We want to offer a surveillance drone that takes off and lands vertically but cruises on a wing. The buyers are integrators who fit their own camera and software and sell the whole system to pipeline, forestry and border patrols. They have no runway, and a multicopter comes home too soon for them. Plan on 150 a year. It's a mid-priced product: not a toy, but well below military money.

It has to carry 3 kg of payload, stay up for an hour and a half and cruise at about 80 km/h, with a minute or two of hover at each end. Keep it under 25 kg all up, because above that our customers need a different licence. Ready to fly, it must stand on a pad 3.4 m wide and 2.1 m long. For the van it has to come apart with hand tools, with no piece over 1.7 m and no loose wiring to connect. Our standard camera turret is 76 mm across, hangs from four M3 screws on a 44 mm circle and runs on 12 V. It needs a clear view down and 100 mm of air under it, even in a hard landing. Design for 3.5 g. The supply is 44.4 V nominal, to suit the chargers they own. Expect full sun and light rain. There must be a hard switch on the outside that keeps the motors dead while somebody works on it.

We have printers, laser cutting, routing, vacuum forming, CNC mills and lathes, sheet metal work, and an electronics and assembly room. Suppliers nearby do composites, injection moulding, castings, extrusions, anodising and paint. Off-the-shelf motors, radios and autopilots are fine.

The designer's answer:

**What the flight asks for**

I budget 17 kg without payload, so 20 kg at take-off. A first tally of the pieces comes nearer 18.7 kg, so I size the aircraft at 21.7 kg, or 213 N. The cases are hover, transition, a 3.5 g pull-up, a 3.5 g landing, and full control at 30 m/s.

**1. Separate rotors for lifting and for cruising**

- A pure multicopter fails. Hover takes about 70 A, or 3.1 kW, and would empty a 1.69 kWh battery in 33 minutes.
- Tilting the lift rotors saves a motor, but their 21 x 6.3 inch propellers advance only 0.16 m a turn. At 6,500 rpm that is 17 m/s, below the 22 m/s cruise.
- So four fixed rotors lift, and a 16 x 10 inch pusher drives. At 7,500 rpm its pitch speed is 32 m/s.

**2. A 3 m wing with two booms**

- The wing has about 0.82 m². At a lift coefficient of 1.3 it stalls near √(2 × 213 / (1.225 × 0.82 × 1.3)) = 18 m/s.
- Each boom carries two rotors 1,018 mm apart. The discs turn at the wing's own level, so they must clear it in plan; about 80 mm remains ahead of it and behind it.
- A tail on the pod would stand in the pusher's way. The booms carry it instead: a short flat on top and two 45° slopes, whose two ruddervators do the work of elevator and rudder.

**3. Drives and their margins**

| Axis | Needs | Has |
|---|---|---|
| Lift rotor, hover | about 1.45 N·m at 53 N (estimate); 1.54 N·m for the front pair | 1.5 rated, 2.4 peak |
| Pusher, cruise | 21.3 N at a glide ratio of 10 (estimate): 21.3 × 22.2 / 0.7 = 680 W at the shaft | 1.4 N·m × 785 rad/s = 1,100 W rated |
| Aileron | 551 Pa × 0.548 × 0.056² / 2 = 0.47 N·m | 0.7 × 21.4 / 16 = 0.94 N·m |
| Ruddervator | 0.25 N·m, likewise | 0.7 × 18.8 / 16 = 0.82 N·m |

At peak torque a rotor gives about 53 × 2.4 / 1.45 = 88 N, so four lift 1.65 times the weight. I load the structure with 92 N each. The five flight motors drive directly, on ball bearings. The servos have metal gears. The turret brings its own pan and tilt drives.

**4. Joints that carry load and current together**

- A one-piece wing breaks the 1.7 m limit. Each half slides onto two carbon tubes, and a plate with two M3 screws keeps it there.
- The main joiner is 30 x 26 mm. At 3.5 g, half the lift is 373 N, acting about 0.52 m from the root: 194 N·m on 1,155 mm³, or 168 MPa, without counting the smaller joiner.
- Each boom is a 30 x 27 mm carbon tube on two M5 bolts, 190 mm apart. A rear rotor bends it with 92 × 0.424 = 39 N·m, and the tail's air load, about 60 N a side, with 60 × 0.884 = 53 N·m. The weakest section of that tube, at the plug's slot, keeps about 550 mm³, so either load alone gives at most 96 MPa. The 20 x 18 mm link behind it takes 60 × 0.445 = 27 N·m on 270 mm³, or 99 MPa.
- The tail plugs into two slit couplings, with one M4 screw each.
- Plugs at the wing roots, booms and tail mate as the pieces go together.

**5. Skins for 150 aircraft a year**

Laminated skins would be lighter and stiffer, but each one is hand work in a mould. I form ASA sheet instead: 1.2 mm on the pod, 0.75 on the wings, 0.8 on the booms and 0.7 on the tail. Skins this thin don't carry the main loads alone. The wing skins are lined with 3 mm of glass-faced foam, and plywood ribs and a web with 3 x 3 mm carbon caps work inside. ASA grows more in the sun than a carbon-sparred wing, so each control surface has 1.6 mm free at both ends and is located near its middle.

**6. Packs, payload and legs on one floor**

- Two 6-cell packs of 38 Ah in series give 44.4 V. At 3.6 kg each they hold 234 Wh/kg, which takes high-energy cells. They lie in the pod at the wing's leading edge. The payload hangs 19 mm behind the estimated centre of gravity, so flying without it hardly moves the balance.
- The payload plate rests on four rubber dampers, which the load presses: 3 × 9.81 × 3.5 = 103 N. The turret hangs through an 84 mm well, with 4 mm round it.
- Two bows of 6 x 25 mm 7075 bar are clamped under the floor. At 3.5 g each foot takes 186 N, 181 mm out from the clamp's middle: 224 MPa. The bar has no hole through it; the shallow dowel holes are on the compressed side.

**7. Current and cut-off**

A 175 A fuse and a 200 A solid-state switch feed a power board, which shares the current out and makes 5, 7.4 and 12 V. The low rails are tapped ahead of the main fuse, so the controls outlive the motors' supply. A latching button on top of the left wing holds the main switch open. Its loop runs through the root plug, so the main switch is open with that wing off, too. Heavy leads run along the packs, through the wing ribs and inside the boom tubes. Each lift controller is screwed under its motor's clamp, which cools it.

**How the pieces are made**

- Skins, hatches, fairings and sills: vacuum-formed ASA, routed. They need draft, and an extra margin that is trimmed off.
- Lugs, servo covers, tail elbows and feet: printed ASA, with no tooling to pay off.
- Pod frames, wing ribs, floor and webs: laser-cut birch plywood, most of them slotted so that they locate each other.
- Motor plates, hub plates and the pusher's mount: laser-cut 6061. Tube clamps and boom collars: milled 6061. Tail couplings: turned 6061.
- Landing bows: bent 7075.
- Bought: carbon tubes, foam, motors, controllers, propellers, servos, packs, plugs, avionics and turret.

**How it goes together**

1. Bond the frames to the floor, and fit the fuse, switch and sockets while all is open.
2. Close the shells round it. Fit pusher, board, legs, autopilot and camera through the openings.
3. Build each wing in its lower skin, then close it with the upper one, which on the left already carries the button.
4. Slide the wings onto the joiners and lock them. Bolt the booms on from above.
5. Plug in the tail and tighten its couplings.
6. Strap in the packs, close the hatches and fit the propellers last.

For the van, ten screws free the wings, booms and tail; the lift propellers come off too. Two screws open the battery hatch. Each servo comes out with its cover.

**Check against the brief**

- Payload 3 kg: met for lift, at 2 × 88 / (0.53 × 213) = 1.56 times the full weight, where the front motors reach their peak. The front motors' heat in a loaded hover is to be tested.
- 3.5 g: to be tested. The bows' 224 MPa is well below the 500 MPa or so at which 7075-T6 yields. The joiner's 168 MPa must still be held against the strength its maker guarantees, and the bonded joints need a load test.
- Ninety minutes: to be tested. Cruise takes 21.3 × 22.2 / 0.6 = 790 W, and the equipment 20 W. With packs of 30 Ah, four minutes of hover and a 15% reserve would leave about 0.92 kWh, or just under 70 minutes at full load. Those of 38 Ah hold 44.4 × 38 = 1.69 kWh, and (0.85 × 1.69 − 0.21) / 0.81 = 1.5 hours. Such cells cost more, and must be shown to give the 175 A that the autopilot allows; the cruise power must be measured too, as a tenth more would leave it short.
- Cruise at 80 km/h: to be tested. It is 1.23 times the estimated stall speed.
- Under 25 kg: met, at 20 kg by budget and 21.7 kg by the tally.
- Pad: met, at 3.0 x 1.885 m.
- Longest piece under 1.7 m: met. A boom is 1.48 m with its propellers off.
- Hand tools, no loose wiring: met; hex keys and blind-mating plugs. Only the packs' own leads are plugged in by hand.
- Turret: met for screws, supply and view. The 100 mm of air is to be tested: it stands 126 mm off the ground, and the legs give about 21 mm at 3.5 g. That leaves 105 mm, less the dampers' squeeze, which must be worked out; if it passes 5 mm, the legs must be taller.
- 44.4 V: met.
- Sun and light rain: to be tested. The hatches have gaskets, but the lift motors and the windows under them are open, so the controllers there must be sealed. How far the sun strains the glue between wing skins and carbon caps is still to be worked out.
- Hard switch: met for its place, but not shown to keep the motors dead, as the solid-state switch behind it can fail closed. A contactor in series with that is still to be drawn. On the nose the button would sit between the front discs, and whoever released it would stand there as the motors come alive. On the left wing it is 360 mm outside the discs and 390 mm in from the tip, which is too thin for it, and it is worked from beyond the tip. Turning rotors are still stopped from the transmitter first.
- 150 a year: to be tested on the first batch.
- Mid price: not costed.

**Trade-offs, and what stays open**

- The front rotors carry about 53% of the weight. Fully loaded they need slightly more than their rated torque, so hover must stay short. If the test finds them too hot, they need larger motors.
- Losing one lift rotor in hover loses the aircraft. It must not fall on anyone, so the autopilot must be set to keep each hover below 30 m and within 3 m of the middle of a circle cleared of people, crew included, in wind up to 8 m/s. A fall from there takes √(2 × 30 / 9.81) = 2.5 s. Wind and its own 2 m/s carry it 25 m in that time. Half a second of lopsided thrust, before the autopilot cuts the other rotors, adds up to 3 × 88 / 21.7 × 0.5 = 6 m/s, or 15 m. With half the span and the 3 m that makes 45 m, and the circle's radius is 50 m.
- Up to 18 m/s the lift rotors still carry weight, so losing one in transition can drop the aircraft beyond that circle. The autopilot must be set to make both transitions into the wind, below 30 m and at 1 m/s² or more, which takes up to 18² / 2 = 162 m. A fall at 18 m/s adds 18 × 2.5 = 45 m, and lopsided thrust 15 m. With half the span and the 3 m that makes 227 m, so a strip 100 m wide is cleared of people as well, from 250 m upwind of the circle's middle to 250 m downwind. The 1 m/s² is an estimate, to be tested. The hazard remains open: buyers without a runway must be asked whether they can clear such a strip. If they can't, the aircraft needs more lift rotors, so that it can lose one.
- The button's nut is closed into the left wing, so a failed button can't be changed without cutting the skin open.
- All five motors at their peak would draw 5 × 2,000 / 44.4 = 225 A, and the four lift motors alone 180 A. Both are above the fuse's 175 A, so the autopilot limits them together to 175 A, and serves the lift motors first. These then lift 1.65 × (175 / 180)^⅔ = 1.62 times the weight, or 1.56 times when the aircraft is held level.
- The pusher's tips pass 67 mm above the ground, so the autopilot must be set to keep it stopped below 5 m, on the way up and on the way down. This setting and the flight limits above aren't in the model yet.

design.py (build123d, millimetres) builds the pieces and their assembly, and ends with product, the parts list, where each made piece names the folder of its shop programs. Its other words: bodies: what moves as one, the first standing still; joins: how the copies of a body hold; joints: a tree, each at 0 in the pose drawn; loops: pins that close a linkage; cables: drawn only; order: each copy with the way it comes from, and how far; show: about six seconds of the product at work; carries: the load of its use; yearly: how many are made in a year; spec: the ratings, loads, sizes and flows of such a product; drives: what moves each axis; tools: tool points with their payload; balances: it walks, flies, swims or balances. Part 1 of 4:

FILE: design.py
"""Twin-boom electric VTOL survey aeroplane: four lift rotors, a pusher, two ailerons, two ruddervators and a camera turret.

+x is forward, +y the left wing, z up. In the wing and the tail, s runs outward along the span; k is +1 on the left and -1 on the right.
"""
import math
from bisect import bisect
from functools import cache, partial

from build123d import *


SIDES = (1, -1)
GLUE = 0.14  # bond line
HALF_SEAM = 0.09  # half of the bond line between two skins
PLY = 3
SKIRT, DRAFT = 10, 4  # every skin is formed this far past its seam, then trimmed
CUTTER_R = 1.6  # least inside corner of a routed opening

POD_SKIN, WING_SKIN, BOOM_SKIN, TAIL_SKIN = 1.2, 0.75, 0.8, 0.7
# A liner of glass-faced foam makes each wing skin a sandwich: thickness, and its distance from the leading and the trailing edge
LINER, LINER_NOSE, LINER_TAIL = 3, 11, 22
# Glass tape laps the inside of the seams: thickness, and how far it reaches from the seam in plan or in height
TAPE, WING_LAP, POD_LAP, BOOM_LAP = 0.3, 9, 12.5, 6

# Pod, inside the skin: x, half width, top, upper and lower edge of the flank, belly, and how far the crown blends into the wing
POD = [
    (-570, 27, 296, 272, 266, 243, 0), (-540, 35, 303, 277, 270, 232, 0), (-480, 49, 314, 284, 276, 212, 0),
    (-400, 68, 329, 297, 285, 191, 0.1), (-320, 91, 345, 316, 298, 179, 0.3), (-243, 118, 361, 343, 316, 173, 0.7),
    (-200, 118, 369, 351, 316, 171, 0.8), (-140, 118, 379, 362, 316, 169, 0.9), (-80, 118, 386, 370, 316, 168, 0.9),
    (-10, 118, 392, 375, 316, 168, 0.9), (40, 118, 395, 372, 316, 168, 0.8), (80, 118, 396, 362, 316, 168, 0.5),
    (115, 118, 396, 344, 316, 168, 0.2), (170, 114, 395, 330, 311, 168, 0.05), (240, 110, 390, 316, 301, 169, 0),
    (320, 103, 380, 297, 285, 174, 0), (400, 89, 360, 275, 266, 185, 0), (470, 68, 331, 257, 250, 200, 0),
    (520, 47, 301, 248, 242, 212, 0), (555, 26, 270, 244, 239, 222, 0), (576, 8, 249, 243, 239, 233, 0),
]
POD_TAIL, POD_NOSE, POD_WIDEST, POD_HALF, POD_WAIST = -557, 573, 60, 118, 316
THRUST_Z, PROBE_Z, PROBE_TAIL, PROBE_TIP = 270, 241, 536, 672
# Hatch and cover in plan: x, half width and corner radius, from the rear forward
HATCH = [(98, 103, 24), (330, 94, 600), (472, 52, 24)]
COVER = [(-394, 54, 18), (-260, 87, 200), (6, 84, 22)]
LIDS, SEAM, SILL_Z = {"Hatch": HATCH, "Cover": COVER}, 0.8, 286
# Each lid lies in a rebate, which a sill under the shells forms: lap under the shell, ledge under the lid, and depth of the rebate
SILL_LAP, SILL_LEDGE, REBATE, SILL_TAPE = 6, 7, 1.4, (5, 1.1)
SILL_DEPTH = REBATE + POD_SKIN
GASKET = (5, 2)  # foam strip in the rebate, squeezed by 30 per cent
LUG_REACH, LUG_WIDTH, LUG_DEPTH, LUG_STEP = 14, 14, 16, (4.5, 3.4)
HATCH_SCREWS = [(116, k * 64) for k in SIDES]
COVER_SCREWS = [(-12, k * 46) for k in SIDES] + [(-376, 0)]
TONGUE_X, TONGUE, TONGUE_DROP = 456, (36, 20, 2.5), 2.8
LUGS = {"Hatch lug": (-0.5, 0.1), "Cover lug": (3, 0.16), "Tail lug": (-11, 0)}  # slope of the lid over it, and what its end is set back

# Frames: x, and the left half of the window as (y, z); the floor passes through a slot in them
FLOOR_Z, FLOOR_THICK, FLOOR_HALF, FLOOR_TAIL, FLOOR_TAIL_HALF = 195, 5, 68, -328, 48
FLOOR_TOP = FLOOR_Z + FLOOR_THICK
FRAMES = {
    "Nose frame": (400, [(30, 222), (68, 245), (68, 300), (30, 340)]),
    "Bay frame": (241, [(0, FLOOR_TOP), (61, FLOOR_TOP), (61, 212), (86, 228), (86, 256), (66, 256), (66, 330), (130, 330), (130, 410), (0, 410)]),
    "Hatch frame": (100.5, [(0, FLOOR_TOP), (61, FLOOR_TOP), (61, 212), (88, 226), (88, 325), (66, 342), (0, 342)]),  # its top keeps the packs down
    "Wing frame": (3.5, [(61.5, 212), (88, 226), (88, 320), (61.5, 336)]),  # the packs butt on its middle
    "Rear frame": (-190, [(0, 210), (66, 210), (88, 235), (90, 305), (55, 345), (0, 345)]),
    "Leg frame": (-295, [(0, 210), (16, 210), (56, 238), (0, 238)]),
    "Tail frame": (-391.5, [(0, 210), (22, 210), (46, 240), (46, 296), (26, 314), (0, 314)]),
    "Motor frame": (-493.5, [(0, 227), (16, 227), (16, 252), (28, 254), (28, 286), (16, 288), (16, 301), (0, 301)]),
}
FRAME_X = {name: x for name, (x, _) in FRAMES.items()}
FRAME_THICK = dict.fromkeys(FRAMES, PLY) | {"Bay frame": FLOOR_THICK, "Motor frame": FLOOR_THICK}
FLOOR_SLOTS = dict.fromkeys(("Bay frame", "Hatch frame", "Wing frame", "Rear frame"), FLOOR_HALF) | {"Leg frame": FLOOR_TAIL_HALF}
LIMBER = 2  # the frames clear the keel's tape by this, and let water run to the camera's well
LONGERON_Y, LONGERON_Z, LONGERON, TENON = {"Tail frame": 57.5, "Motor frame": 36.5}, 274, 14, 7
SHELF_Z, NOSE_BLOCK, TAIL_RING = 250, (552, 570), (10, 2)
FIREWALL, FIREWALL_PCD, FIREWALL_ARM, FIREWALL_HUB = 3, 72, 13, 42
VENTS = [(452, 22, 36, 14), (-362, 26, 44, 16)]  # x, y, length, width of the belly's air inlets; the air leaves round the pusher

# Landing bows
LEG_X, LEG_BAR, LEG_R, LEG_SPLAY = (150, FRAME_X["Leg frame"]), (6, 25), 40, 52
LEG_TOP, LEG_FLAT, LEG_TOE, FOOT, FOOT_HIGH = 161, 48, 14, (22, 12), 3
LEG_POST_Y, LEG_POST_D, LEG_POST_BORE, LEG_BOLTS = 32, 14, 6.6, 40
LEG_CLAMP, LEG_SEAT = (54, 18, 8), (25.1, 2.5)
CLAMP_BACK = LEG_CLAMP[2] - LEG_SEAT[1]
LEG_DOWEL, LEG_DIMPLE = 2, 3.2  # a dowel in each upper clamp centres the bow: how far it stands out, and its hole's depth to the point

# Equipment: the packs set the balance, and the payload hangs close under the centre of gravity so that it leaves it alone
PACK, MAT, MAT_Y, STOP = (210, 120, 68), (190, 16, 3), 51, (11, 100, 9)
PACK_X = FRAME_X["Wing frame"] + PLY / 2 + PACK[0] / 2
STRAP_X, STRAP, GIRTH_Z = (150, 194), (25, 1.5), 316
MAIN_PLUG_Y, MAIN_PLUG_Z, MAIN_PLUG = 88, 288, (20, 42)
FUSE_X, FUSE, FUSE_FOOT, FUSE_SCREWS = 384, (26, 56, 25), (26, 80, 6), 68
CUTOFF_Z, CUTOFF, CUTOFF_FOOT, CUTOFF_SCREWS = 272, (64, 44, 22), (24, 70, 6), 58  # the main switch
STUD = 10
BOARD_X, BOARD, BOARD_HOLES, STANDOFF = 298, (140, 110, 2.4), (130, 100), 8
POLES = {"battery": [(60, 22), (60, -24)], "left wing": [(18, 45), (-8, 45)], "right wing": [(18, -45), (-8, -45)], "pusher": [(-61, 9), (-61, -9)]}
RAILS = {"+12V": (27, 12, 1.5), "+7V4": (9, 7.4, 4.8), "+5V_A": (-9, 5, 1.5), "+5V_B": (-27, 5, 1.5)}  # y of its converter, volts and amperes drawn
RAIL_X, SENSE_PLUG, FEED_PLUG = -46, (46.7, -24), (25, 9)
CAMERA_X, CAMERA_Z, CAMERA_WELL, CAMERA_MOUNTS, CAMERA_PCD = -97, 158, 84, (70, 84), 44
DAMPER, PAYLOAD_PLATE = 10, 2
PILOT_X, PILOT, PILOT_TRAY, PILOT_MOUNTS = -262, (80, 45, 28), (104, 72, 2), (88, 58)
GNSS_X, RADIO_X, RADIO_Y, RADIO, ANTENNA = -352, -232, 68, (56, 30, 12), (7, 62)
PUSHER_ESC_X = -252
AIR_SENSOR_Z, AIR_SENSOR, COOLING_X, COOLING_PLATE = 211, (22, 18, 12), -230, (72, 70, 3)

# Wing: s from the root and the x of the leading edge; the trailing edge is straight
WING = [(0, 109), (280, 65), (480, 35), (630, 9), (780, -17), (900, -42), (1000, -67), (1100, -97), (1200, -135),
        (1260, -165), (1300, -190), (1330, -217), (1355, -245), (1370, -266), (1380, -284)]
ROOT_Y, ROOT_Z, PANEL, ANHEDRAL = 120.5, 342, 1380, 1.5
ROOT_TE, TE_SWEEP = -240, 3.8
ROOT_THICK, TIP_THICK, CAMBER = 0.142, 0.115, 0.025  # shares of the chord
EDGE = 0.7  # half thickness of a trailing edge, inside the skin
SPAR_X, SPAR_SWEEP, SPAR_END, SPAR_CAP = -56, 5.9, 1215, 3
SADDLE_NOSE, SADDLE_THICK = 26, 9  # a saddle reaches from the spar to so far ahead of the main sleeve's axis
# Joiners: x, height over the root chord, tube, bore, sleeve, length. The sleeves of pod and wings are bonded on one jig of two ground bars
JOINERS = {"Main": (-32, 1.2, 30, 26, 31.5, 1000), "Rear": (-155, 4, 16, 14, 17.5, 600)}
ROOT_PLUG_X, ROOT_PLUG_Z, ROOT_PLUG = -108, 7, (44, 12)
PLUG_NOSE, PLUG_FLOAT, PLUG_LEAD = 8, 1, 1.5  # root and boom plugs mate blind: the shell has play and a lead-in, and the contacts float
AILERON_LEAD_X, LEAD_Z = -111, 6  # where the leads cross the boom ribs
LOCK_X, LOCK, LOCK_SPAN, LOCK_Z, LOCK_PITCH = -78, (56, 28, 4), 19.2, 373.8, 5.5
LOCK_Y, LOCK_CONE = 119.45, 6.8
# Arming switch, in the left wing's upper skin and well outside the discs: x and s, its thread, and the liner's hole round its nut
SWITCH, SWITCH_D, SWITCH_WELL = (-183, 990), 12, 22

# Control surfaces: nose radius inside the skin, hinge to trailing edge, length
CONTROLS = {"Aileron": (7.6, 56, 548), "Ruddervator": (5, 44, 464)}
CONTROL_GAP, CONTROL_RIB, HINGE_PIN = 1.6, 10, (3, 16)  # the gap at each end lets the surface grow in the sun
# Horn and middle hinge are plates in two slots of the nose: plate, slot's width and its reach behind the hinge, height of the hinge
CONTROL_PLATE, CONTROL_SLOT, HINGE_PLATE = 3, (4, 10), 8
MIDDLE_PIN = CONTROL_SLOT[0] + 2 * CONTROL_RIB
AILERON_S, AILERON_Z, AILERON_DROOP = 900, 4.3, 4.3
# Linkage and servo bay, about the servo's shaft
ARM, HORN, PUSHROD, ROD_OFFSET = 16, 13, 51, 3.1
BAY, BAY_CENTRE, BAY_COVER, BAY_FLOOR = (50, 63), (8, 17.5), 1.6, -5.2
BAY_SCREWS, SERVO, SERVO_LUGS, SERVO_Y = (41, 54), (30, 34, 10), 38, 21
SERVO_SEAT = {"Aileron": (-5.6, 2.2), "Ruddervator": (-2.4, 1.7)}  # shaft below the hinge, and the bay's tilt

# Booms, in the wing's coordinates
BOOM_S, BOOM_Z = 361, -38
ROTOR_X, ROTOR_D = (402, -616), 533
ROTOR_PARKED = (18, 60, 81, 54)  # left front, left rear, right front, right rear
BOOM_NOSE, BOOM_TAIL = 481, -702
# Fairing, inside the skin: x, half width, height above and depth below the tube's axis, fullness of the upper half
NACELLE = [(-190, 18, 15.3, 15.3, 2), (-125, 21, 16, 18, 2.2), (-75, 27, 17.5, 24, 2.8), (-35, 35, 19.5, 27.5, 3.6), (0, 37, 20, 27.5, 4), (25, 35, 19, 26, 3.6)]
BOOM = sorted([
    (481, 4, 3, 4, 2), (476, 10, 6, 9, 2), (466, 17, 10, 14, 2.2), (450, 26, 15, 20, 2.8),
    *[(x + way * d, *row) for x, way in zip(ROTOR_X, SIDES) for d, *row in NACELLE],
    (140, 18, 15.3, 15.3, 2), (90, 22, 19, 17, 2.4), (58, 27, 24, 19, 3), (30, 27, 21.5, 19, 3), (-10, 26, 19.5, 19, 3), (-60, 26, 20, 19, 3),
    (-120, 25, 23, 19, 3), (-200, 24, 27, 19, 3), (-250, 22, 27, 18, 2.6), (-300, 19, 18, 16, 2.1), (-345, 18, 15.3, 15.3, 2),
    (-665, 26, 16, 20, 2.8), (-688, 16, 12.5, 13.5, 2.1), (-710, 10, 10, 10, 2),
])
CORE, LINK, TAIL_SPAR = (30, 27), (20, 18), (10, 8)  # carbon tubes, outside and bore
BOOM_BOLT_X, BOOM_POST, POST_LENGTH, BOLT_WELL, WELL_LONG = (-2, -192), 15, (31, 26), 11, 19
COLLAR, COLLAR_TOP, COLLAR_BOSS, COLLAR_WELL, COLLAR_LEAD = (35, 20), 25, 14, 26, 0.5
BOOM_PLUG_X, BOOM_PLUG_Z, BOOM_PLUG, PLUG_FLANGE, PLUG_SCREWS = -140, -6, (36, 12, 11), (54, 14, 2), 46
PLUG_SADDLE, PLUG_SLOT = (60, 22), (52, 14)
DOWEL, DOWEL_HOLE = (3, 6), 3.1  # each collar and each upper clamp is located and clocked on the core tube by a dowel
CLAMP, CLAMP_SPLIT, CLAMP_SCREWS, CLAMP_SEAT = (49, 16.5, 26), 0.5, (16, 40), 9.5
MOTOR_PLATE, MOTOR_PCD, MOTOR_CONE, MOTOR_WELL = (38, 49, 5), 32, 9.2, 64
MOTOR_D, MOTOR_HIGH, HUB, HUB_SCREWS, HUB_PLATE = 66, 24, 8, 14, (24, 2)
MOTOR_CORE, MOTOR_CORE_Z, MOTOR_AIR_GAP = (60, 12), 5, 0.3  # the lift motor's laminated core: diameter and stack
MOTOR_Z = CLAMP[1] + MOTOR_PLATE[2]
ESC, ESC_SHIFT, ESC_SCREWS = (47, 28, 8), -10.5, 22
ESC_WINDOW = (56, 48)  # under each motor: it cools and drains the mount, and gives the way to the controller and the clamp's screws
REDUCER = 40
COUPLING_X, COUPLING, COUPLING_SCREW = -962, (30, 64), -18
STUB_GRIP, STUB_PLAY, STUB_HOLE, SHOULDER, SLIT = 35, 0.05, 5, 1.5, 2.5  # the coupling's clamp
JACK, JACK_SOCKET, JACK_PLUG = (6, 14), 18, 8  # the tail's servo plug is concentric, and mates at any angle
# Blade sections: radius, chord, leading edge ahead of the pitch axis, angle and thickness
LIFT_BLADE = [(8, 20, 10, 0, 7), (30, 23, 11, 8, 6), (55, 34, 13, 17, 5), (85, 51, 15, 17, 4.6), (125, 48, 15, 12.5, 4), (180, 38, 14, 9, 3),
              (235, 27, 12, 7, 2.2), (258, 21, 10, 6.3, 1.8), (ROTOR_D / 2, 11, 5, 6, 1.2)]

# Pusher
PUSHER_D, PUSHER_PCD, PUSHER_MOTOR, PUSHER_BASE, PUSHER_PARKED = 406, 30, (50, 54), 9, -55
SPINNER_X, SPINNER, SPINNER_BACK, PUSHER_HUB = -564, (56, 58), 3, 12
PUSHER_BLADE = [(9, 16, 8, 0, 10), (30, 17, 8, 22, 8), (60, 26, 11, 33, 5), (100, 30, 12, 22, 4), (150, 25, 11, 15, 3), (190, 16, 8, 12, 2),
                (PUSHER_D / 2, 8, 4, 11, 1.2)]

# Tail: its own x is 0 at the leading edge
TAIL_X, TAIL_CHORD, TAIL_THICK = -1031, 179, 0.1
TAIL_FLAT, TAIL_SLOPE, ELBOW_R = 116, 45, 60
FLAT_SCREW = (-102, 59)  # the screw on top of the flat
TAIL_SPAR_X, SPIGOT, SPAR_SOCKET, FOOT_D, STUB_SOCKET = -41, 10, 14, 24, 55

ON = (Align.CENTER, Align.CENTER, Align.MIN)
UNDER = (Align.CENTER, Align.CENTER, Align.MAX)
X, Y, Z = Vector(1, 0, 0), Vector(0, 1, 0), Vector(0, 0, 1)


def sin(degrees):
    return math.sin(math.radians(degrees))


def cos(degrees):
    return math.cos(math.radians(degrees))


def tan(degrees):
    return math.tan(math.radians(degrees))


def steps(a, b, count):
    return [a + (b - a) * i / count for i in range(count + 1)]


def corners(length, width):
    return [(i * length / 2, j * width / 2) for i in SIDES for j in SIDES]


def bolt_circle(diameter):
    return [(diameter / 2 * cos(a), diameter / 2 * sin(a)) for a in (45, 135, 225, 315)]


def faired(rows, x):
    """The values of a table of rows at x, on a curve that never overshoots them."""
    def slope(i, c):
        p, q = ((rows[j + 1][c] - rows[j][c]) / (rows[j + 1][0] - rows[j][0]) for j in (max(i - 1, 0), min(i, len(rows) - 2)))
        return 2 * p * q / (p + q) if p * q > 0 else 0

    i = min(max(bisect([r[0] for r in rows], x) - 1, 0), len(rows) - 2)
    a, b = rows[i], rows[i + 1]
    h = b[0] - a[0]
    t = (x - a[0]) / h
    return [(1 + 2 * t) * (1 - t) ** 2 * a[c] + t * t * (3 - 2 * t) * b[c] + t * (1 - t) * h * ((1 - t) * slope(i, c) - t * slope(i + 1, c))
            for c in range(1, len(a))]


def skirted(points):
    """A half section's control points, run on past the seam with draft."""
    first, last = points[0][0], points[-1][0]
    drops = (SKIRT / 5, SKIRT)
    return [*[(first + d * tan(DRAFT), -d) for d in drops[::-1]], *points, *[(last - d * tan(DRAFT), -d) for d in drops]]


def grown(net, at, wall):
    """The control points of the section at a station, moved outward by a wall."""
    here, behind, ahead = ([Vector(p) for p in net(at + d)] for d in (0, -0.5, 0.5))
    legs = [(b - a).normalized() for a, b in zip(here, here[1:])]
    out = []
    for p, a, b, before, after in zip(here, behind, ahead, [legs[0], *legs], [*legs, legs[-1]]):
        way = (before + after).normalized()
        normal = Vector(way.Y, -way.X)
        out.append(p + normal * (wall * math.hypot(1, normal.dot(b - a)) / math.sqrt(way.dot(after))))
    return out


def section_of(points):
    spans = len(points) - 3
    curve = Edge.make_bspline(points, [0, 0, 0, *range(spans + 1), spans, spans, spans], 3)
    return Wire([curve, Edge.make_line(points[-1], points[0])])


STRAIGHT = (-300, -290, 290, 300)  # a form of one section, with a run-off at each end


class Form:
    """The shape that a skin is formed over: sections net(station), across and up, along the third axis."""

    def __init__(self, net, stations, across, up, along):
        self.net, self.stations, self.axes = net, stations, (across, up, along)

    def section(self, at, wall=0.0):
        across, up, along = self.axes
        return section_of([across * p.X + up * p.Y + along * at for p in grown(self.net, at, wall)])

    @cache
    def solid(self, wall=0.0):
        return Solid.make_loft([self.section(at, wall) for at in self.stations], ruled=self.stations == STRAIGHT)

    def skin(self, wall, start, end):
        """The wall on the form from start to end, down to half a bond line above the seam."""
        across, up, along = self.axes
        seam = Plane(along * ((start + end) / 2) + up * HALF_SEAM, x_dir=along, z_dir=up)
        above = Solid.make_box(end - start, 2000, 600).moved(seam.location * Pos((start - end) / 2, -1000))
        return (self.solid(wall) & above) - self.solid()

    def lining(self, region, outer, inner):
        """What lies in a region between two depths under the skin."""
        return (self.solid(-outer) & region) - self.solid(-inner)

    def reach(self, start, way, depth):
        """Where a line from inside leaves the form, so deep under the skin."""
        return max((point for point, _ in self.solid(-depth).find_intersection_points(Axis(start, way))), key=way.dot)


def band(outer, inner):
    """A tape's section, between two rows of points."""
    faces = [Edge.make_spline(row, parameters=list(range(len(row)))) for row in (outer, inner[::-1])]
    return Wire([faces[0], Edge.make_line(outer[-1], inner[-1]), faces[1], Edge.make_line(inner[0], outer[0])])


# Aerofoils

def foil_height(u, chord, thick, camber):
    """Half thickness of a NACA four-digit section plus its camber, at a share u of the chord."""
    half = 5 * thick * (0.2969 * math.sqrt(u) - 0.126 * u - 0.3516 * u ** 2 + 0.2843 * u ** 3 - 0.1036 * u ** 4)
    return chord * (half + 4 * camber * u * (1 - u)) + EDGE * u


def foil_net(nose, chord, thick, camber):
    shares = [(i / 20) ** 2 for i in range(20)] + [0.94, 1 - 3 * EDGE / chord, 1 - EDGE / chord]
    return skirted([(nose - u * chord, foil_height(u, chord, thick, camber)) for u in shares] + [(nose - chord - EDGE / 2, -EDGE / 2)])


def trailing_x(s):
    return ROOT_TE - s * tan(TE_SWEEP)


def wing_foil(s):
    """Leading edge, chord and thickness at s."""
    nose, = faired(WING, s)
    return nose, nose - trailing_x(s), ROOT_THICK + (TIP_THICK - ROOT_THICK) * (s / PANEL) ** 2


def wing_depth(x, s):
    """The lower and the upper skin's inside at a point of the plan."""
    nose, chord, thick = wing_foil(s)
    u = min(max((nose - x) / chord, 0), 1)
    return [face * foil_height(u, chord, thick, face * CAMBER) for face in (-1, 1)]


def wing_form(face):
    stations = [-20 + (PANEL + 24) * sin(a) / sin(80) for a in steps(0, 80, 26)]
    return Form(lambda s: foil_net(*wing_foil(s), face * CAMBER), stations, X, Z * face, Y)


def tail_depth(x):
    return foil_height(-x / TAIL_CHORD, TAIL_CHORD, TAIL_THICK, 0)


def tail_net(_):
    return foil_net(0, TAIL_CHORD, TAIL_THICK, 0)


def control_net(radius, chord, _):
    """A control surface: a round nose about the hinge, and straight flanks to the trailing edge."""
    lean = math.degrees(math.asin((radius - EDGE) / chord))
    nose = [(radius * cos(a), radius * sin(a)) for a in steps(0, 90 + lean, 8)]
    flank = [(-chord * u, EDGE + chord * (1 - u) * tan(lean)) for u in (0.1, 0.3, 0.6, 0.85, 0.97, 1)]
    return skirted([*nose, *flank, (-chord, -EDGE / 2)])


# Pod and boom

def crown(x):
    """The pod's top from the centre line to the flank, as (y, z)."""
    half, top, shoulder, _, _, blend = faired(POD, x)
    return [(half * f, shoulder + (top - shoulder) * ((1 - blend) * (1 - f ** 2.5) ** 0.5 + blend * cos(90 * f) ** 1.5))
            for f in (0.08, 0.25, 0.44, 0.62, 0.78, 0.9, 0.965)] + [(half, shoulder)]


def pod_net(x):
    half, _, shoulder, waist, belly, _ = faired(POD, x)
    flank = [(half, shoulder + (waist - shoulder) * f) for f in (0.15, 0.5, 1)]
    bilge = [(half * cos(a) ** 0.78, waist - (waist - belly) * sin(a) ** 0.78) for a in (10, 24, 38, 52, 66, 78, 87)]
    return skirted([(z, y) for y, z in crown(x) + flank + bilge])


def deck_net(x):
    half, shoulder = crown(x)[-1]
    side = crown(x) + [(half + d * tan(DRAFT), shoulder - d) for d in (SKIRT, shoulder - FLOOR_Z)]
    return side[::-1] + [(-y, z) for y, z in side]


def boom_net(face, x):
    half, above, below, full = faired(BOOM, x)
    high, power = (above, 2 / full) if face > 0 else (below, 2 / (1.4 + 0.3 * full))
    return skirted([(half * math.copysign(abs(cos(a)) ** power, cos(a)), high * abs(sin(a)) ** power) for a in steps(0, 180, 12)])


POD_STATIONS = [*steps(-568, 480, 44), 502, 522, 539, 553, 565, 576]
POD_FORM = {k: Form(pod_net, POD_STATIONS, Z, Y * k, X) for k in SIDES}
DECK_FORM = {name: Form(deck_net, [x for x in POD_STATIONS if rows[0][0] - 40 < x < rows[-1][0] + 40], Y, Z, X) for name, rows in LIDS.items()}
HATCH_FORM, COVER_FORM = DECK_FORM.values()
WING_FORM = {face: wing_form(face) for face in SIDES}
BOOM_FORM = {face: Form(partial(boom_net, face), [*steps(-710, 440, 52), 456, 467, 475, 480, 483], Y, Z * face, X) for face in SIDES}
TAIL_FORM = Form(tail_net, STRAIGHT, X, Z, Y)
CONTROL_FORM = {name: Form(partial(control_net, radius, chord), STRAIGHT, X, Z, Y) for name, (radius, chord, _) in CONTROLS.items()}


# Where things lie

WING_AT = {k: Pos(0, k * ROOT_Y, ROOT_Z) * Rot(-k * ANHEDRAL, 0, 0) for k in SIDES}
BOOM_AT = {k: WING_AT[k] * Pos(0, k * BOOM_S, BOOM_Z) for k in SIDES}
MOUNTS = [BOOM_AT[k] * Pos(x, 0, 0) * Rot(0, 0, turn) for k in SIDES for x, turn in zip(ROTOR_X, (0, 180))]  # +x points away from the wing
ROTORS = [BOOM_AT[k] * Pos(x, 0, MOTOR_Z) * Rot(0, 0, ROTOR_PARKED[2 * i + j]) for i, k in enumerate(SIDES) for j, x in enumerate(ROTOR_X)]
HUBS = [at * Pos(0, 0, MOTOR_HIGH) for at in ROTORS]
PUSHER_X = FRAME_X["Motor frame"] - FRAME_THICK["Motor frame"] / 2 - FIREWALL
PUSHER_AT = Pos(PUSHER_X, 0, THRUST_Z) * Rot(0, -90, 0)  # +z points aft
PUSHER_SEAT = PUSHER_X - SPINNER_X
SPINNER_AT = PUSHER_AT * Pos(0, 0, PUSHER_SEAT) * Rot(0, 0, PUSHER_PARKED)
CORE_X = (ROTOR_X[1] - CLAMP[2] / 2, ROTOR_X[0] + CLAMP[2] / 2)
STUB_X = (TAIL_X - STUB_SOCKET, COUPLING_X - COUPLING[1] / 2 + STUB_GRIP)
LINK_X = (STUB_X[1] + SHOULDER + GLUE, CORE_X[0] + REDUCER - 2)
BOLT_SEAT = [BOOM_Z + COLLAR_TOP + length for length in POST_LENGTH]
PLUG_SEAT = BOOM_PLUG_Z - BOOM_PLUG[2] - BOOM_Z  # over the boom's axis

_, BOOM_Y, BOOM_HEIGHT = BOOM_AT[1].position
SLOPE = (BOOM_Y - TAIL_FLAT) / cos(TAIL_SLOPE)  # from the corner of the flat to the boom's axis
TAIL_Z = BOOM_HEIGHT + SLOPE * sin(TAIL_SLOPE)
ELBOW_REACH = ELBOW_R * tan(TAIL_SLOPE / 2)
FLAT_LENGTH = 2 * (TAIL_FLAT - ELBOW_REACH - GLUE)
TAIL_PANEL = CONTROLS["Ruddervator"][2] + 2 * CONTROL_GAP
FOOT_REACH = SLOPE - ELBOW_REACH - TAIL_PANEL
RUDDER_X = CONTROLS["Ruddervator"][1] - TAIL_CHORD
FLAT_AT = Pos(TAIL_X, 0, TAIL_Z)
CORNER_AT = {k: FLAT_AT * Pos(0, k * TAIL_FLAT, 0) * Rot(-k * TAIL_SLOPE, 0, 0) for k in SIDES}
PANEL_AT = {k: CORNER_AT[k] * Pos(0, k * (ELBOW_REACH + TAIL_PANEL / 2), 0) for k in SIDES}
FOOT_AT = {k: CORNER_AT[k] * Pos(0, k * SLOPE, 0) * Rot(90 - k * 90, 0, 0) for k in SIDES}
ELBOW_AT = {k: FLAT_AT * Pos(0, k * TAIL_FLAT, 0) * Rot((1 - k) * TAIL_SLOPE / 2, 0, 0) for k in SIDES}
FLIP, UPRIGHT, ALONG_X, ALONG_Y = Rot(180, 0, 0), Rot(90, 0, 0), Rot(0, 90, 0), Rot(-90, 0, 0)
ACROSS = Plane.YZ.location
LOCK_AT = {k: Pos(LOCK_X, k * LOCK_Y, LOCK_Z) * Rot(0, -LOCK_PITCH, 0) for k in SIDES}
LOCK_BOSSES = [LOCK_AT[k] * Pos(0, k * way * LOCK_SPAN / 2, 0) for k in SIDES for way in (-1, 1)]  # pod, wing, pod, wing
LEG_SEATS = [(x, k * LEG_POST_Y) for x in LEG_X for k in SIDES]
LEG_POSTS = [(x + way * LEG_BOLTS / 2, y) for x, y in LEG_SEATS for way in SIDES]
BOARD_POSTS = [(BOARD_X + x, y) for x, y in corners(*BOARD_HOLES)]
CAMERA_POSTS = [(CAMERA_X + x, y) for x, y in corners(*CAMERA_MOUNTS)]
PILOT_POSTS = [(PILOT_X + x, y) for x, y in corners(*PILOT_MOUNTS)]
SHELF_TOP = SHELF_Z + PLY
BOARD_Z, PAYLOAD_Z, TRAY_Z = FLOOR_TOP + STANDOFF, FLOOR_TOP + DAMPER, SHELF_TOP + DAMPER
PACK_Z = [FLOOR_TOP + MAT[2] + i * PACK[2] for i in (0, 1)]
POD_RIB_Y = POD_HALF - 0.3 - PLY / 2
PUSHER_ESC_AT = Pos(PUSHER_ESC_X, 0, FLOOR_TOP + COOLING_PLATE[2]) * Rot(0, 180, 0)
CONTROLLERS = [at * Pos(0, 0, -CLAMP[1]) for at in MOUNTS] + [PUSHER_ESC_AT]
CONTROLLER_SCREWS = [(0, k * ESC_SCREWS / 2) for k in SIDES]
FUSE_POSTS = [(FUSE_X, k * FUSE_SCREWS / 2) for k in SIDES]
CUTOFF_AT, CUTOFF_HOLES = Pos(FRAME_X["Nose frame"] + PLY / 2, 0, CUTOFF_Z) * ACROSS, [(0, k * CUTOFF_SCREWS / 2) for k in SIDES]
AIR_SENSOR_AT = Pos(FRAME_X["Nose frame"] + PLY / 2, 0, AIR_SENSOR_Z) * ACROSS


def hinge_x(s):
    return trailing_x(s) + CONTROLS["Aileron"][1]


def cove(name):
    """From the hinge to where the fixed skin ends, and to the face of the spar behind which the nose turns."""
    radius = CONTROLS[name][0] + TAIL_SKIN
    return round(0.7 * radius, 1), radius + 1.2


class Control:
    """A control surface with its servo and linkage. The hinge lies along y; hand is the way along it to the servo's case."""

    def __init__(self, name, hinge, hand, droop=0):
        self.name, self.hinge, self.hand = name, hinge, hand
        self.length = CONTROLS[name][2]
        drop, tilt = SERVO_SEAT[name]
        self.surface = hinge * Rot(0, -droop, 0)
        plane = hinge * Pos(0, -hand * BAY_CENTRE[1], 0)
        self.middle = plane * Rot(0, -droop, 0)
        x, _, z = (plane.inverse() * self.middle * Pos(horn_eye(name)[0], 0, horn_eye(name)[1])).position
        rise = math.degrees(math.asin((drop - ARM - z) / PUSHROD))
        self.shaft = plane * Pos(x + PUSHROD * cos(rise), 0, drop)
        self.rod = plane * Pos(x, -hand * ROD_OFFSET, z) * Rot(0, -rise, 0)
        self.eyes = [self.rod * Pos(d, -hand * 1.6, 0) * Rot(hand * 90, 0, 0) for d in (PUSHROD, 0)]
        self.servo = self.shaft * Rot(0, tilt, 0) * Rot(90 - hand * 90, 0, 0)
        self.arm = self.shaft * Rot(0, 0, 90 - hand * 90)
        self.bay = self.shaft * Rot(0, tilt, 0) * Pos(BAY_CENTRE[0], hand * BAY_CENTRE[1], BAY_FLOOR) * Rot(0, 0, 90 - hand * 90)
        self.knuckle = hinge * Pos(0, hand * BAY_CENTRE[1], 0)
        ends = [way * (self.length - CONTROL_RIB) / 2 for way in SIDES]
        at_horn = (CONTROL_PLATE + CONTROL_RIB) / 2 + GLUE - BAY_CENTRE[1]
        at_knuckle = [BAY_CENTRE[1] + way * (CONTROL_SLOT[0] + CONTROL_RIB) / 2 for way in SIDES]
        self.ribs = [self.surface * Pos(0, hand * y, 0) for y in (*ends, at_horn, *at_knuckle)]
        self.pins = [hinge * Pos(0, way * (self.length / 2 - CONTROL_RIB + 2), 0) * Rot(-way * 90, 0, 0) for way in SIDES]


def horn_eye(name):
    """Under the hinge, square to the surface's flank."""
    radius, chord, _ = CONTROLS[name]
    lean, reach = math.degrees(math.asin((radius - EDGE) / chord)), radius + TAIL_SKIN + GLUE + HORN
    return -reach * sin(lean), -reach * cos(lean)


AILERON_IN_WING = {k: Pos(hinge_x(AILERON_S), k * AILERON_S, AILERON_Z) * Rot(0, 0, k * TE_SWEEP) for k in SIDES}
AILERONS = [Control("Aileron", WING_AT[k] * AILERON_IN_WING[k], -k, AILERON_DROOP) for k in SIDES]
RUDDERS = [Control("Ruddervator", PANEL_AT[k] * Pos(RUDDER_X, 0, 0), k) for k in SIDES]
SURFACES = AILERONS + RUDDERS

# Wing ribs: where each crosses the hinge line, and its angle to the flight path
AILERON_RIB = CONTROLS["Aileron"][2] / 2 + CONTROL_GAP + PLY / 2
BAY_RIB = BAY[1] / 2 + GLUE + PLY / 2
BOOM_RIB = BOOM_POST / 2 + GLUE + PLY / 2
RIBS = {
    "Root rib": (PLY / 2, 0), "Joiner rib": (176, 0), "Inner boom rib": (BOOM_S - BOOM_RIB, 0), "Outer boom rib": (BOOM_S + BOOM_RIB, 0),
    "Panel rib": (500, 0),
    **{name: (AILERON_S + along * cos(TE_SWEEP), TE_SWEEP) for name, along in (
        ("Inner hinge rib", -AILERON_RIB), ("Inner nose rib", -150), ("Inner servo rib", -BAY_RIB),
        ("Outer servo rib", BAY_RIB), ("Outer nose rib", 150), ("Outer hinge rib", AILERON_RIB))},
    "Tip rib": (1280, 0),
}
SPAR_STATIONS = steps(PLY + 0.2, SPAR_END, 14)
SPARRED = [name for name, (s, _) in RIBS.items() if PLY < s < SPAR_END]
LINED = [name for name in SPARRED if "boom" not in name]  # these stand on the liners, and the others on the skins
SADDLES = {"Sleeve saddle": ("Root rib", 1), "Inner boom saddle": ("Inner boom rib", -1), "Outer boom saddle": ("Outer boom rib", 1)}  # its rib and side


class Web:
    """An upright plate in the wing, from (x, s) at an angle to the flight path; u is measured along it."""

    def __init__(self, x, s, angle, thick=PLY, lined=False):
        self.x, self.s, self.angle, self.thick = x, s, angle, thick
        self.inset = GLUE + (LINER + GLUE) * lined

    def point(self, u, aside=0.0):
        return self.x + u * cos(self.angle) - aside * sin(self.angle), self.s + u * sin(self.angle) + aside * cos(self.angle)

    def depth(self, u):
        faces = [wing_depth(*self.point(u, way * self.thick / 2)) for way in SIDES]
        return max(low for low, _ in faces) + self.inset, min(high for _, high in faces) - self.inset

    def crossing(self, other):
        return ((other.x - self.x) * sin(other.angle) - (other.s - self.s) * cos(other.angle)) / sin(other.angle - self.angle)

    def lap(self, other):
        """The width of the slot in which the other plate crosses this one."""
        between = other.angle - self.angle
        return PLY * (1 + abs(cos(between))) / abs(sin(between)) + GLUE

    def nose(self):
        u = 0
        for _ in range(4):
            u = (wing_foil(self.point(u, PLY / 2)[1])[0] - self.x) / cos(self.angle)
        return u

    def at(self, k):
        return WING_AT[k] * Pos(self.x, k * self.s, 0) * Rot(0, 0, k * self.angle) * UPRIGHT * Pos(0, 0, -self.thick / 2)


RIB_WEB = {name: Web(hinge_x(s), s, angle, lined=name in LINED) for name, (s, angle) in RIBS.items()}
SADDLE_WEB = {name: Web(JOINERS["Main"][0], RIBS[rib][0] + way * ((PLY + SADDLE_THICK) / 2 + GLUE), 0, SADDLE_THICK) for name, (rib, way) in SADDLES.items()}
WELL_WEB = [Web(x, BOOM_S, 0, BOOM_POST) for x in BOOM_BOLT_X]
MAIN_SPAR = Web(SPAR_X, 0, 90 + SPAR_SWEEP)
HINGE_SPAR = Web(*Web(hinge_x(AILERON_S), AILERON_S, TE_SWEEP).point(cove("Aileron")[1] + PLY / 2), 90 + TE_SWEEP)
TIP_WEB = Web(trailing_x(PANEL), PANEL - PLY / 2, 0)


def joiner_z(name, s):
    """The joiners run straight across, so they rise in the drooping wing."""
    return JOINERS[name][1] + s * tan(ANHEDRAL)


def joiner_at(name, y):
    x, z, *_ = JOINERS[name]
    return Pos(x, y, ROOT_Z + z) * ALONG_Y


def sleeve_length(name):
    """To the end of the plug that stops the joiner, from the wing's root."""
    return JOINERS[name][5] / 2 - ROOT_Y + 0.3 + PLY


def on_deck(form, x, y, toward=1):
    """The inside of a cover at a point of the plan: z is its normal, and x points forward (1) or aft (-1)."""
    point, normal = max(form.solid().find_intersection_points(Axis((x, y, 0), Z)), key=lambda hit: hit[0].Z)
    return Plane(point, x_dir=(X - normal * normal.X) * toward, z_dir=normal).location


@cache
def switch_seat():
    """The inside of the left wing's upper skin at the arming switch, in the wing's coordinates; z points out."""
    return on_deck(WING_FORM[1], *SWITCH)


@cache
def deck_screws():
    """Each screw of the hatch and the cover, with x toward the frame that carries its lug."""
    return [on_deck(HATCH_FORM, *p, -1) for p in HATCH_SCREWS] + [on_deck(COVER_FORM, *p, way) for p, way in zip(COVER_SCREWS, (1, 1, -1))]


# Sketches that several pieces share

def drill(points, diameter, top=100, depth=200):
    """Holes along z in the piece being built, from top down."""
    with Locations(*[(x, y, top) for x, y in points]):
        Cylinder(diameter / 2, depth, align=UNDER, mode=Mode.SUBTRACT)


def turned(profile):
    """A body of revolution about z in the piece being built, from (radius, z) corners."""
    with BuildSketch(Plane.XZ) as half:
        Polygon(*profile, align=None)
    revolve(half.sketch, Axis.Z)


def deck_outline(rows, inset=0.0):
    ends = {0: inset, len(rows) - 1: -inset}
    side = [(x + ends.get(i, 0), half - inset, r - inset) for i, (x, half, r) in enumerate(rows)]
    with BuildSketch() as plan:
        Polygon(*[(x, -y) for x, y, _ in side], *[(x, y) for x, y, _ in side[::-1]], align=None)
        for x, y, r in side:
            fillet([v for v in plan.vertices() if abs(v.X - x) + abs(abs(v.Y) - y) < 0.01], r)
    return plan.sketch


def pod_outline(x, wall, form=POD_FORM[1]):
    """The pod's section in (y, z), so far outside the skin's inside."""
    plane = Plane.YZ.offset(x)
    half = form.solid(wall) & Face.make_rect(1000, 1000, plane)
    with BuildSketch() as outline:
        add(plane.to_local_coords(half.face()))
        split(bisect_by=Plane.YZ)
        mirror(about=Plane.YZ)
    return outline.sketch


def web_outline(web, stations, edges=lambda low, high: (low, high)):
    """A plate from skin to skin, or between two edges that are measured from the skins."""
    lower, upper = zip(*[[(u, z) for z in edges(*web.depth(u))] for u in stations])
    with BuildSketch() as outline:
        with BuildLine():
            Spline(*lower)
            Line(lower[-1], upper[-1])
            Spline(*upper[::-1])
            Line(upper[0], lower[0])
        make_face()
    return outline.sketch


def sleeve_seat(u, z, diameter, low, high):
    """A sleeve's hole in a rib; it opens to an edge where the web would be too thin."""
    with BuildSketch() as seat:
        with Locations((u, z)):
            Circle(diameter / 2 + GLUE)
        for way, edge in ((-1, low), (1, high)):
            if abs(edge - z) - diameter / 2 < 2.5:
                with Locations((u, z + way * diameter / 2)):
                    Rectangle(0.6 * diameter, diameter)
    return seat.sketch


def foil_outline(form, wall, tail=None):
    """A symmetric section in (x, height), cut off at x = tail."""
    with BuildSketch() as outline:
        add(Plane.XZ.to_local_coords(Face(form.section(0, wall))))
        split(bisect_by=Plane.XZ, keep=Keep.BOTTOM)
        mirror(about=Plane.XZ)
        if tail is not None:
            split(bisect_by=Plane.YZ.offset(tail))
    return outline.sketch


def cut_through(plan, plane, depth=200):
    """Routs a plan out of the piece being built, from a plane outward."""
    extrude(plane * plan, depth, dir=plane.z_dir, mode=Mode.SUBTRACT)


# Pod

def pod_openings(k):
    """What is routed from a pod shell from above, from below and from the side: a plane that faces the cutter, and the plan on it."""
    above, below, beside = Plane.XY.offset(SILL_Z), Plane((0, 0, PROBE_Z), X, -Z), Plane((0, k * (POD_HALF - 8), 0), X, Y * k)
    with BuildSketch() as top:
        add([deck_outline(HATCH), deck_outline(COVER)])
        with Locations((LOCK_X, k * (LOCK_Y - LOCK_SPAN / 2))):
            Circle(4.6)
    with BuildSketch() as belly:
        with Locations((CAMERA_X, 0)):
            Circle(CAMERA_WELL / 2)
        with Locations(*[(x, -y) for x, y in LEG_POSTS if k * y > 0]):
            Circle(LEG_POST_D / 2 + GLUE)
        for x, y, length, width in VENTS:
            with Locations((x, -k * y)):
                SlotOverall(length, width)
    with BuildSketch() as flank:
        for x, z, _, _, sleeve, _ in JOINERS.values():
            with Locations((x, -k * (ROOT_Z + z))):
                Circle(sleeve / 2 + 0.25)
        with Locations((ROOT_PLUG_X, -k * (ROOT_Z + ROOT_PLUG_Z))):
            RectangleRounded(ROOT_PLUG[0] + 3, ROOT_PLUG[1] + 3, 3.5)
    return [(above, top.sketch), (below, belly.sketch), (beside, flank.sketch)]


def make_pod_shell(k):
    with BuildPart() as shell:
        add(POD_FORM[k].skin(POD_SKIN, POD_TAIL, POD_NOSE))
        for plane, plan in pod_openings(k):
            cut_through(plan, plane)
    return shell.part


def deck_piece(form, rows, screws):
    with BuildPart() as lid:
        add(form.solid(POD_SKIN))
        extrude(Plane.XY.offset(SILL_Z) * deck_outline(rows, SEAM), 200, dir=Z, mode=Mode.INTERSECT)
        add(form.solid(), mode=Mode.SUBTRACT)
        with Locations(*screws):
            Cylinder(2.25, 10, mode=Mode.SUBTRACT)
    return lid.part


def make_hatch():
    return deck_piece(HATCH_FORM, HATCH, deck_screws()[:2])


def make_cover():
    return deck_piece(COVER_FORM, COVER, deck_screws()[2:])


def under_deck(name, plan, outer, inner):
    """What lies under a plan, between two depths below a lid's inside."""
    with BuildPart() as layer:
        extrude(Plane.XY.offset(SILL_Z) * plan, 200, dir=Z)
        add(DECK_FORM[name].solid(-outer), mode=Mode.INTERSECT)
        add(DECK_FORM[name].solid(-inner), mode=Mode.SUBTRACT)
    return layer.part


def deck_strip(name, inset=-SILL_LAP, width=SILL_LAP + SILL_LEDGE):
    return deck_outline(LIDS[name], inset) - deck_outline(LIDS[name], inset + width)


def make_sill(name):
    """Bonded to the frames and taped under both shells; its ledge carries the lid's gasket."""
    return under_deck(name, deck_strip(name), REBATE, SILL_DEPTH)


def make_sill_tape(name):
    width, thick = SILL_TAPE
    return under_deck(name, deck_strip(name, 0.5 - SILL_LAP, width), (REBATE - thick) / 2, (REBATE + thick) / 2)


def make_gasket(name):
    """At its free thickness, which the lid squeezes."""
    width, thick = GASKET
    return under_deck(name, deck_strip(name, SILL_LEDGE - 0.5 - width, width), REBATE - thick, REBATE)


POD_TAPES = {  # from x to x, under or over the probe's level
    "Front keel tape": (CAMERA_X + CAMERA_WELL / 2 + 1, NOSE_BLOCK[0] - 2, Align.MAX),
    "Rear keel tape": (POD_TAIL + TAIL_RING[0] + 1, CAMERA_X - CAMERA_WELL / 2 - 1, Align.MAX),
    "Nose tape": (HATCH[-1][0] + SILL_LAP, NOSE_BLOCK[0] - 2, Align.MIN),
    "Crown tape": (COVER[-1][0] + SILL_LAP, HATCH[0][0] - SILL_LAP, Align.MIN),
    "Tail tape": (POD_TAIL + TAIL_RING[0] + 1, COVER[0][0] - SILL_LAP, Align.MIN),
}


def make_pod_tape(name):
    """Bonded into the left shell; the right one laps onto it."""
    start, end, side = POD_TAPES[name]
    region = Pos(start, 0, PROBE_Z) * Box(end - start, POD_LAP, 200, align=(Align.MIN, Align.MIN, side))
    with BuildPart() as tape:
        add(POD_FORM[1].lining(region, GLUE, GLUE + TAPE))
        mirror(about=Plane.XZ)
    return tape.part


def make_lug(name):
    """Takes a cover's screw in a heat-set insert; its end is bonded to a frame, and steps down under the sill."""
    pitch, back = LUGS[name]
    step, drop = LUG_STEP
    with BuildPart() as lug:
        with BuildSketch(Plane.XZ):
            reach = (LUG_REACH - back) / cos(pitch)
            root = reach - drop * tan(pitch)
            Polygon((-7, 0), (-7, -LUG_DEPTH / 2), (reach - LUG_DEPTH * tan(pitch), -LUG_DEPTH), (root, -drop), (root - step, -drop), (reach - step, 0), align=None)
        extrude(amount=LUG_WIDTH / 2, both=True)
        drill([(0, 0)], 5)
    return lug.part


def make_hatch_tongue():
    """Bonded under the hatch; its lowered lip slides under the sill."""
    length, width, thick = TONGUE
    tip, under = length / 2, -TONGUE_DROP - thick
    with BuildPart() as tongue:
        with BuildSketch(Plane.XZ):
            Polygon((-tip, -0.4), (-tip, -thick), (0, under), (tip, under), (tip, -TONGUE_DROP - 1), (tip - 4, -TONGUE_DROP), (6, -TONGUE_DROP), (6, 0), (0, 0), align=None)
        extrude(amount=width / 2, both=True)
    return tongue.part


def frame_outline(name):
    """Follows the shells, steps down under the sill, and stays clear of the tapes."""
    x, thick = FRAME_X[name], FRAME_THICK[name]
    narrow = x + math.copysign(thick / 2, x - POD_WIDEST)
    skin = pod_outline(narrow, -GLUE if name == "Hatch frame" else -HALF_SEAM)
    low, high = skin.bounding_box().min.Y + LIMBER, skin.bounding_box().max.Y - LIMBER
    top = {"Leg frame": SHELF_Z - GLUE, "Motor frame": high}.get(name)
    if not top:
        lid = "Hatch" if x > POD_WIDEST else "Cover"
        reach = (deck_strip(lid) & Pos(x, 0) * Rectangle(thick, 3 * POD_HALF)).bounding_box().max.Y + 0.5
        skin -= Pos(0, SILL_Z + 100) * Rectangle(2 * reach, 200) - pod_outline(narrow, -SILL_DEPTH - GLUE, DECK_FORM[lid])
        top = high + 2 * LIMBER
    return skin & Pos(0, (low + top) / 2) * Rectangle(3 * POD_HALF, top - low)


FRAME_HOLES = {"Nose frame": (3.4, [(y, CUTOFF_Z + z) for y, z in CUTOFF_HOLES]), "Wing frame": (44, [(0, 238), (0, 298)]),
               "Motor frame": (4.5, [(y, THRUST_Z + z) for y, z in bolt_circle(FIREWALL_PCD)])}


def make_frame(name):
    outline, window = frame_outline(name), FRAMES[name][1]
    with BuildPart() as frame:
        with BuildSketch():
            add(outline)
            for k in SIDES:
                Polygon(*[(k * y, z) for y, z in window[::k]], align=None, mode=Mode.SUBTRACT)
            if name in FLOOR_SLOTS:
                with Locations((0, FLOOR_Z + FLOOR_THICK / 2)):
                    Rectangle(2 * (FLOOR_SLOTS[name] + GLUE), FLOOR_THICK + 2 * GLUE, mode=Mode.SUBTRACT)
            if name in LONGERON_Y:
                with Locations(*[(k * LONGERON_Y[name], LONGERON_Z) for k in SIDES]):
                    Rectangle(TENON + 2 * GLUE, FLOOR_THICK + 2 * GLUE, mode=Mode.SUBTRACT)
            if name in FRAME_HOLES:
                with Locations(*FRAME_HOLES[name][1]):
                    Circle(FRAME_HOLES[name][0] / 2, mode=Mode.SUBTRACT)
            if name == "Bay frame":
                with Locations(*[(k * MAIN_PLUG_Y, MAIN_PLUG_Z) for k in SIDES]):
                    Rectangle(*[size + 2 * GLUE for size in MAIN_PLUG], mode=Mode.SUBTRACT)
            if name == "Wing frame":
                with Locations(*[(k * (POD_RIB_Y - PLY / 2 - GLUE + 5), POD_WAIST + 50) for k in SIDES]):
                    Rectangle(10, 100, mode=Mode.SUBTRACT)
        extrude(amount=FRAME_THICK[name])
    return frame.part


def make_longeron():
    """Tenoned into the tail frame and the motor frame, which it ties together."""
    ends = []
    for (name, y), way in zip(LONGERON_Y.items(), SIDES):
        tip, shoulder = FRAME_X[name] + way * FRAME_THICK[name] / 2, FRAME_X[name] - way * (FRAME_THICK[name] / 2 + GLUE)
        half = [(shoulder, LONGERON / 2), (shoulder, TENON / 2), (tip, TENON / 2)]
        ends += [(x, y - way * d) for x, d in half] + [(x, y + way * d) for x, d in half[::-1]]
    with BuildPart() as longeron:
        with BuildSketch():
            Polygon(*ends, align=None)
        extrude(amount=FLOOR_THICK / 2, both=True)
    return longeron.part

def make_nose_block():
    """Fills the tip of the nose, ties the shells together there and carries the probe's socket."""
    with BuildPart() as block:
        loft([Plane.YZ.offset(x) * pod_outline(x, -GLUE) for x in steps(*NOSE_BLOCK, 4)])
        extrude(block.faces().sort_by(Axis.X)[0], amount=1)
        with Locations(Pos(POD_NOSE, 0, PROBE_Z) * ALONG_X):
            Cylinder(5 + GLUE, 60, mode=Mode.SUBTRACT)
    return block.part


def make_tail_ring():
    """Laps the inside of both shells at the open tail; the cooling air leaves through its straight bore, round the pusher's bell."""
    length, wall = TAIL_RING
    region = Pos(POD_TAIL, 0, THRUST_Z) * Box(length, POD_HALF, POD_HALF, align=(Align.MIN, Align.MIN, Align.CENTER))
    throat = (POD_FORM[1].solid(-GLUE - wall) & region).faces().sort_by(Axis.X)[0]
    with BuildPart() as ring:
        add(POD_FORM[1].solid(-GLUE) & region)
        extrude(throat, length, dir=X, mode=Mode.SUBTRACT)
        mirror(about=Plane.XZ)
    return ring.part


def make_firewall():
    """The pusher's cross mount, bolted to the back of the motor frame; the air passes between its arms."""
    with BuildPart() as wall:
        with BuildSketch():
            Circle(FIREWALL_HUB / 2)
            for angle in (45, -45):
                SlotCenterToCenter(FIREWALL_PCD, FIREWALL_ARM, rotation=angle)
            fillet(vertices().filter_by(lambda v: math.hypot(v.X, v.Y) < FIREWALL_HUB / 2 + 0.1 and abs(v.Y) > 0.1), 3)
            Circle(7, mode=Mode.SUBTRACT)
            with Locations(*bolt_circle(PUSHER_PCD), *bolt_circle(FIREWALL_PCD)):
                Circle(2.25, mode=Mode.SUBTRACT)
        extrude(amount=FIREWALL)
    return wall.part


def make_pod_rib():
    front, back, low = FRAME_X["Hatch frame"] - PLY / 2 - GLUE, FRAME_X["Rear frame"] + PLY / 2 + GLUE, POD_WAIST + 1
    top = [(x, faired(POD, x)[2] - 3.5) for x in steps(front, back, 12)]
    with BuildPart() as rib:
        with BuildSketch():
            with BuildLine():
                Spline(*top)
                Polyline(top[-1], (back, low), (front, low), top[0])
            make_face()
            for x, z, _, _, sleeve, _ in JOINERS.values():
                add(sleeve_seat(x, ROOT_Z + z, sleeve, low, faired(POD, x)[2] - 3.5), mode=Mode.SUBTRACT)
            with Locations((ROOT_PLUG_X, ROOT_Z + ROOT_PLUG_Z)):
                Rectangle(*[size + 2 * GLUE for size in ROOT_PLUG], mode=Mode.SUBTRACT)
            with Locations((50, ROOT_Z)):
                SlotOverall(60, 22, mode=Mode.SUBTRACT)
        extrude(amount=PLY)
    return rib.part


FLOOR_HOLES = {LEG_POST_BORE: LEG_POSTS, 3.4: BOARD_POSTS + CAMERA_POSTS + FUSE_POSTS}


def make_floor():
    front = FRAME_X["Nose frame"] - PLY / 2 - GLUE
    side = [(FLOOR_TAIL, FLOOR_TAIL_HALF), (LEG_X[1] + 8, FLOOR_TAIL_HALF), (LEG_X[1] + 45, FLOOR_HALF), (FRAME_X["Bay frame"] + 20, FLOOR_HALF),
            (front - 42, FLOOR_HALF - 8), (front, FLOOR_HALF - 26)]
    with BuildPart() as floor:
        with BuildSketch():
            Polygon(*[(x, -y) for x, y in side], *side[::-1], align=None)
            with Locations(*[(x, k * (PACK[1] / 2 + 5)) for x in STRAP_X for k in SIDES]):
                Rectangle(STRAP[0] + 5, 10, mode=Mode.SUBTRACT)
            with Locations((CAMERA_X, 0)):
                Circle(CAMERA_WELL / 2, mode=Mode.SUBTRACT)
            with Locations((BOARD_X, 0), (PACK_X - PACK[0] / 4, 0)):
                RectangleRounded(70, 56, 12, mode=Mode.SUBTRACT)
            with Locations((COOLING_X - 4, 0)):
                RectangleRounded(52, 36, 8, mode=Mode.SUBTRACT)
            for diameter, points in FLOOR_HOLES.items():
                with Locations(*points):
                    Circle(diameter / 2, mode=Mode.SUBTRACT)
        extrude(amount=FLOOR_THICK)
    return floor.part


def make_battery_stop():
    with BuildPart() as stop:
        with BuildSketch():
            RectangleRounded(*STOP[:2], 3)
        extrude(amount=STOP[2])
    return stop.part


def make_battery_mat():
    with BuildPart() as mat:
        with BuildSketch():
            RectangleRounded(*MAT[:2], 4)
        extrude(amount=MAT[2])
    return mat.part


def make_shelf():
    front, back = FRAME_X["Rear frame"] - PLY / 2 - GLUE, FRAME_X["Tail frame"] + PLY / 2 + GLUE
    side = [(back, 64), (PILOT_X, 100), (front, 106)]
    with BuildPart() as shelf:
        with BuildSketch():
            Polygon(*[(x, -y) for x, y in side], *side[::-1], align=None)
            with Locations((PILOT_X, 0)):
                RectangleRounded(66, 44, 10, mode=Mode.SUBTRACT)
            with Locations(*PILOT_POSTS):
                Circle(1.7, mode=Mode.SUBTRACT)
        extrude(amount=PLY)
    return shelf.part


def make_pilot_tray():
    with BuildPart() as tray:
        with BuildSketch():
            RectangleRounded(*PILOT_TRAY[:2], 7)
            with Locations(*corners(*PILOT_MOUNTS)):
                Circle(1.7, mode=Mode.SUBTRACT)
        extrude(amount=PILOT_TRAY[2])
    return tray.part


def make_payload_plate():
    with BuildPart() as plate:
        with BuildSketch():
            RectangleRounded(CAMERA_MOUNTS[0] + 16, CAMERA_MOUNTS[1] + 16, 8)
            with Locations(*[p for k in SIDES for p in ((k * (CAMERA_MOUNTS[0] / 2 + 24), 0), (0, k * (CAMERA_MOUNTS[1] / 2 + 18)))]):
                Circle(25, mode=Mode.SUBTRACT)
            Circle(10, mode=Mode.SUBTRACT)
            with Locations(*corners(*CAMERA_MOUNTS), *bolt_circle(CAMERA_PCD)):
                Circle(1.7, mode=Mode.SUBTRACT)
        extrude(amount=PAYLOAD_PLATE)
    return plate.part


def make_cooling_plate():
    """Bonded to the floor and tapped for the pusher's controller; it lies over a window, with air on both faces."""
    with BuildPart() as plate:
        with BuildSketch():
            with Locations((COOLING_X - PUSHER_ESC_X, 0)):
                RectangleRounded(*COOLING_PLATE[:2], 6)
            with Locations(*CONTROLLER_SCREWS):
                Circle(1.25, mode=Mode.SUBTRACT)
        extrude(amount=COOLING_PLATE[2])
    return plate.part


def make_power_board():
    with BuildPart() as board:
        Box(*BOARD, align=ON)
        drill(corners(*BOARD_HOLES), 3.2)
    return board.part


SOCKET_SHANK = POD_NOSE - NOSE_BLOCK[0] + 4
PROBE_SOCKET = [(3.05, -SOCKET_SHANK), (4.5, -SOCKET_SHANK), (5, 0.5 - SOCKET_SHANK), (5, 0), (11, 0), (11, 0.4), (8.4, 3.6), (5, 7), (3.05, 7)]


def make_probe_socket():
    with BuildPart() as socket:
        turned(PROBE_SOCKET)
    return socket.part


def leg_run():
    """The straight length of a leg between its two bends."""
    fall = LEG_TOP - LEG_BAR[0] - FOOT_HIGH
    return (fall - 2 * LEG_R * (1 - cos(LEG_SPLAY))) / sin(LEG_SPLAY)


def leg_toe():
    return LEG_FLAT + 2 * LEG_R * sin(LEG_SPLAY) + leg_run() * cos(LEG_SPLAY) + LEG_TOE


def make_landing_bow():
    """The dowels' holes are shallow, and on the side that a landing puts under compression."""
    thick, width = LEG_BAR
    knee = LEG_FLAT + LEG_R * tan(LEG_SPLAY / 2)
    heel = leg_toe() - LEG_TOE - LEG_R * tan(LEG_SPLAY / 2)
    half = [(knee, LEG_TOP - thick / 2), (heel, FOOT_HIGH + thick / 2), (leg_toe(), FOOT_HIGH + thick / 2)]
    with BuildPart() as bow:
        with BuildLine():
            FilletPolyline(*[(0, -y, z) for y, z in half[::-1]], *[(0, y, z) for y, z in half], radius=LEG_R)
        with BuildSketch(Plane((0, -leg_toe(), FOOT_HIGH + thick / 2), X, Y)):
            Rectangle(width, thick)
        sweep()
        radius = DOWEL_HOLE / 2
        point = radius / tan(118 / 2)
        with Locations(*[(0, k * LEG_POST_Y, LEG_TOP - LEG_DIMPLE + point) for k in SIDES]):
            Cylinder(radius, LEG_DIMPLE, align=ON, mode=Mode.SUBTRACT)
            Cone(0, radius, point, align=UNDER, mode=Mode.SUBTRACT)
    return bow.part
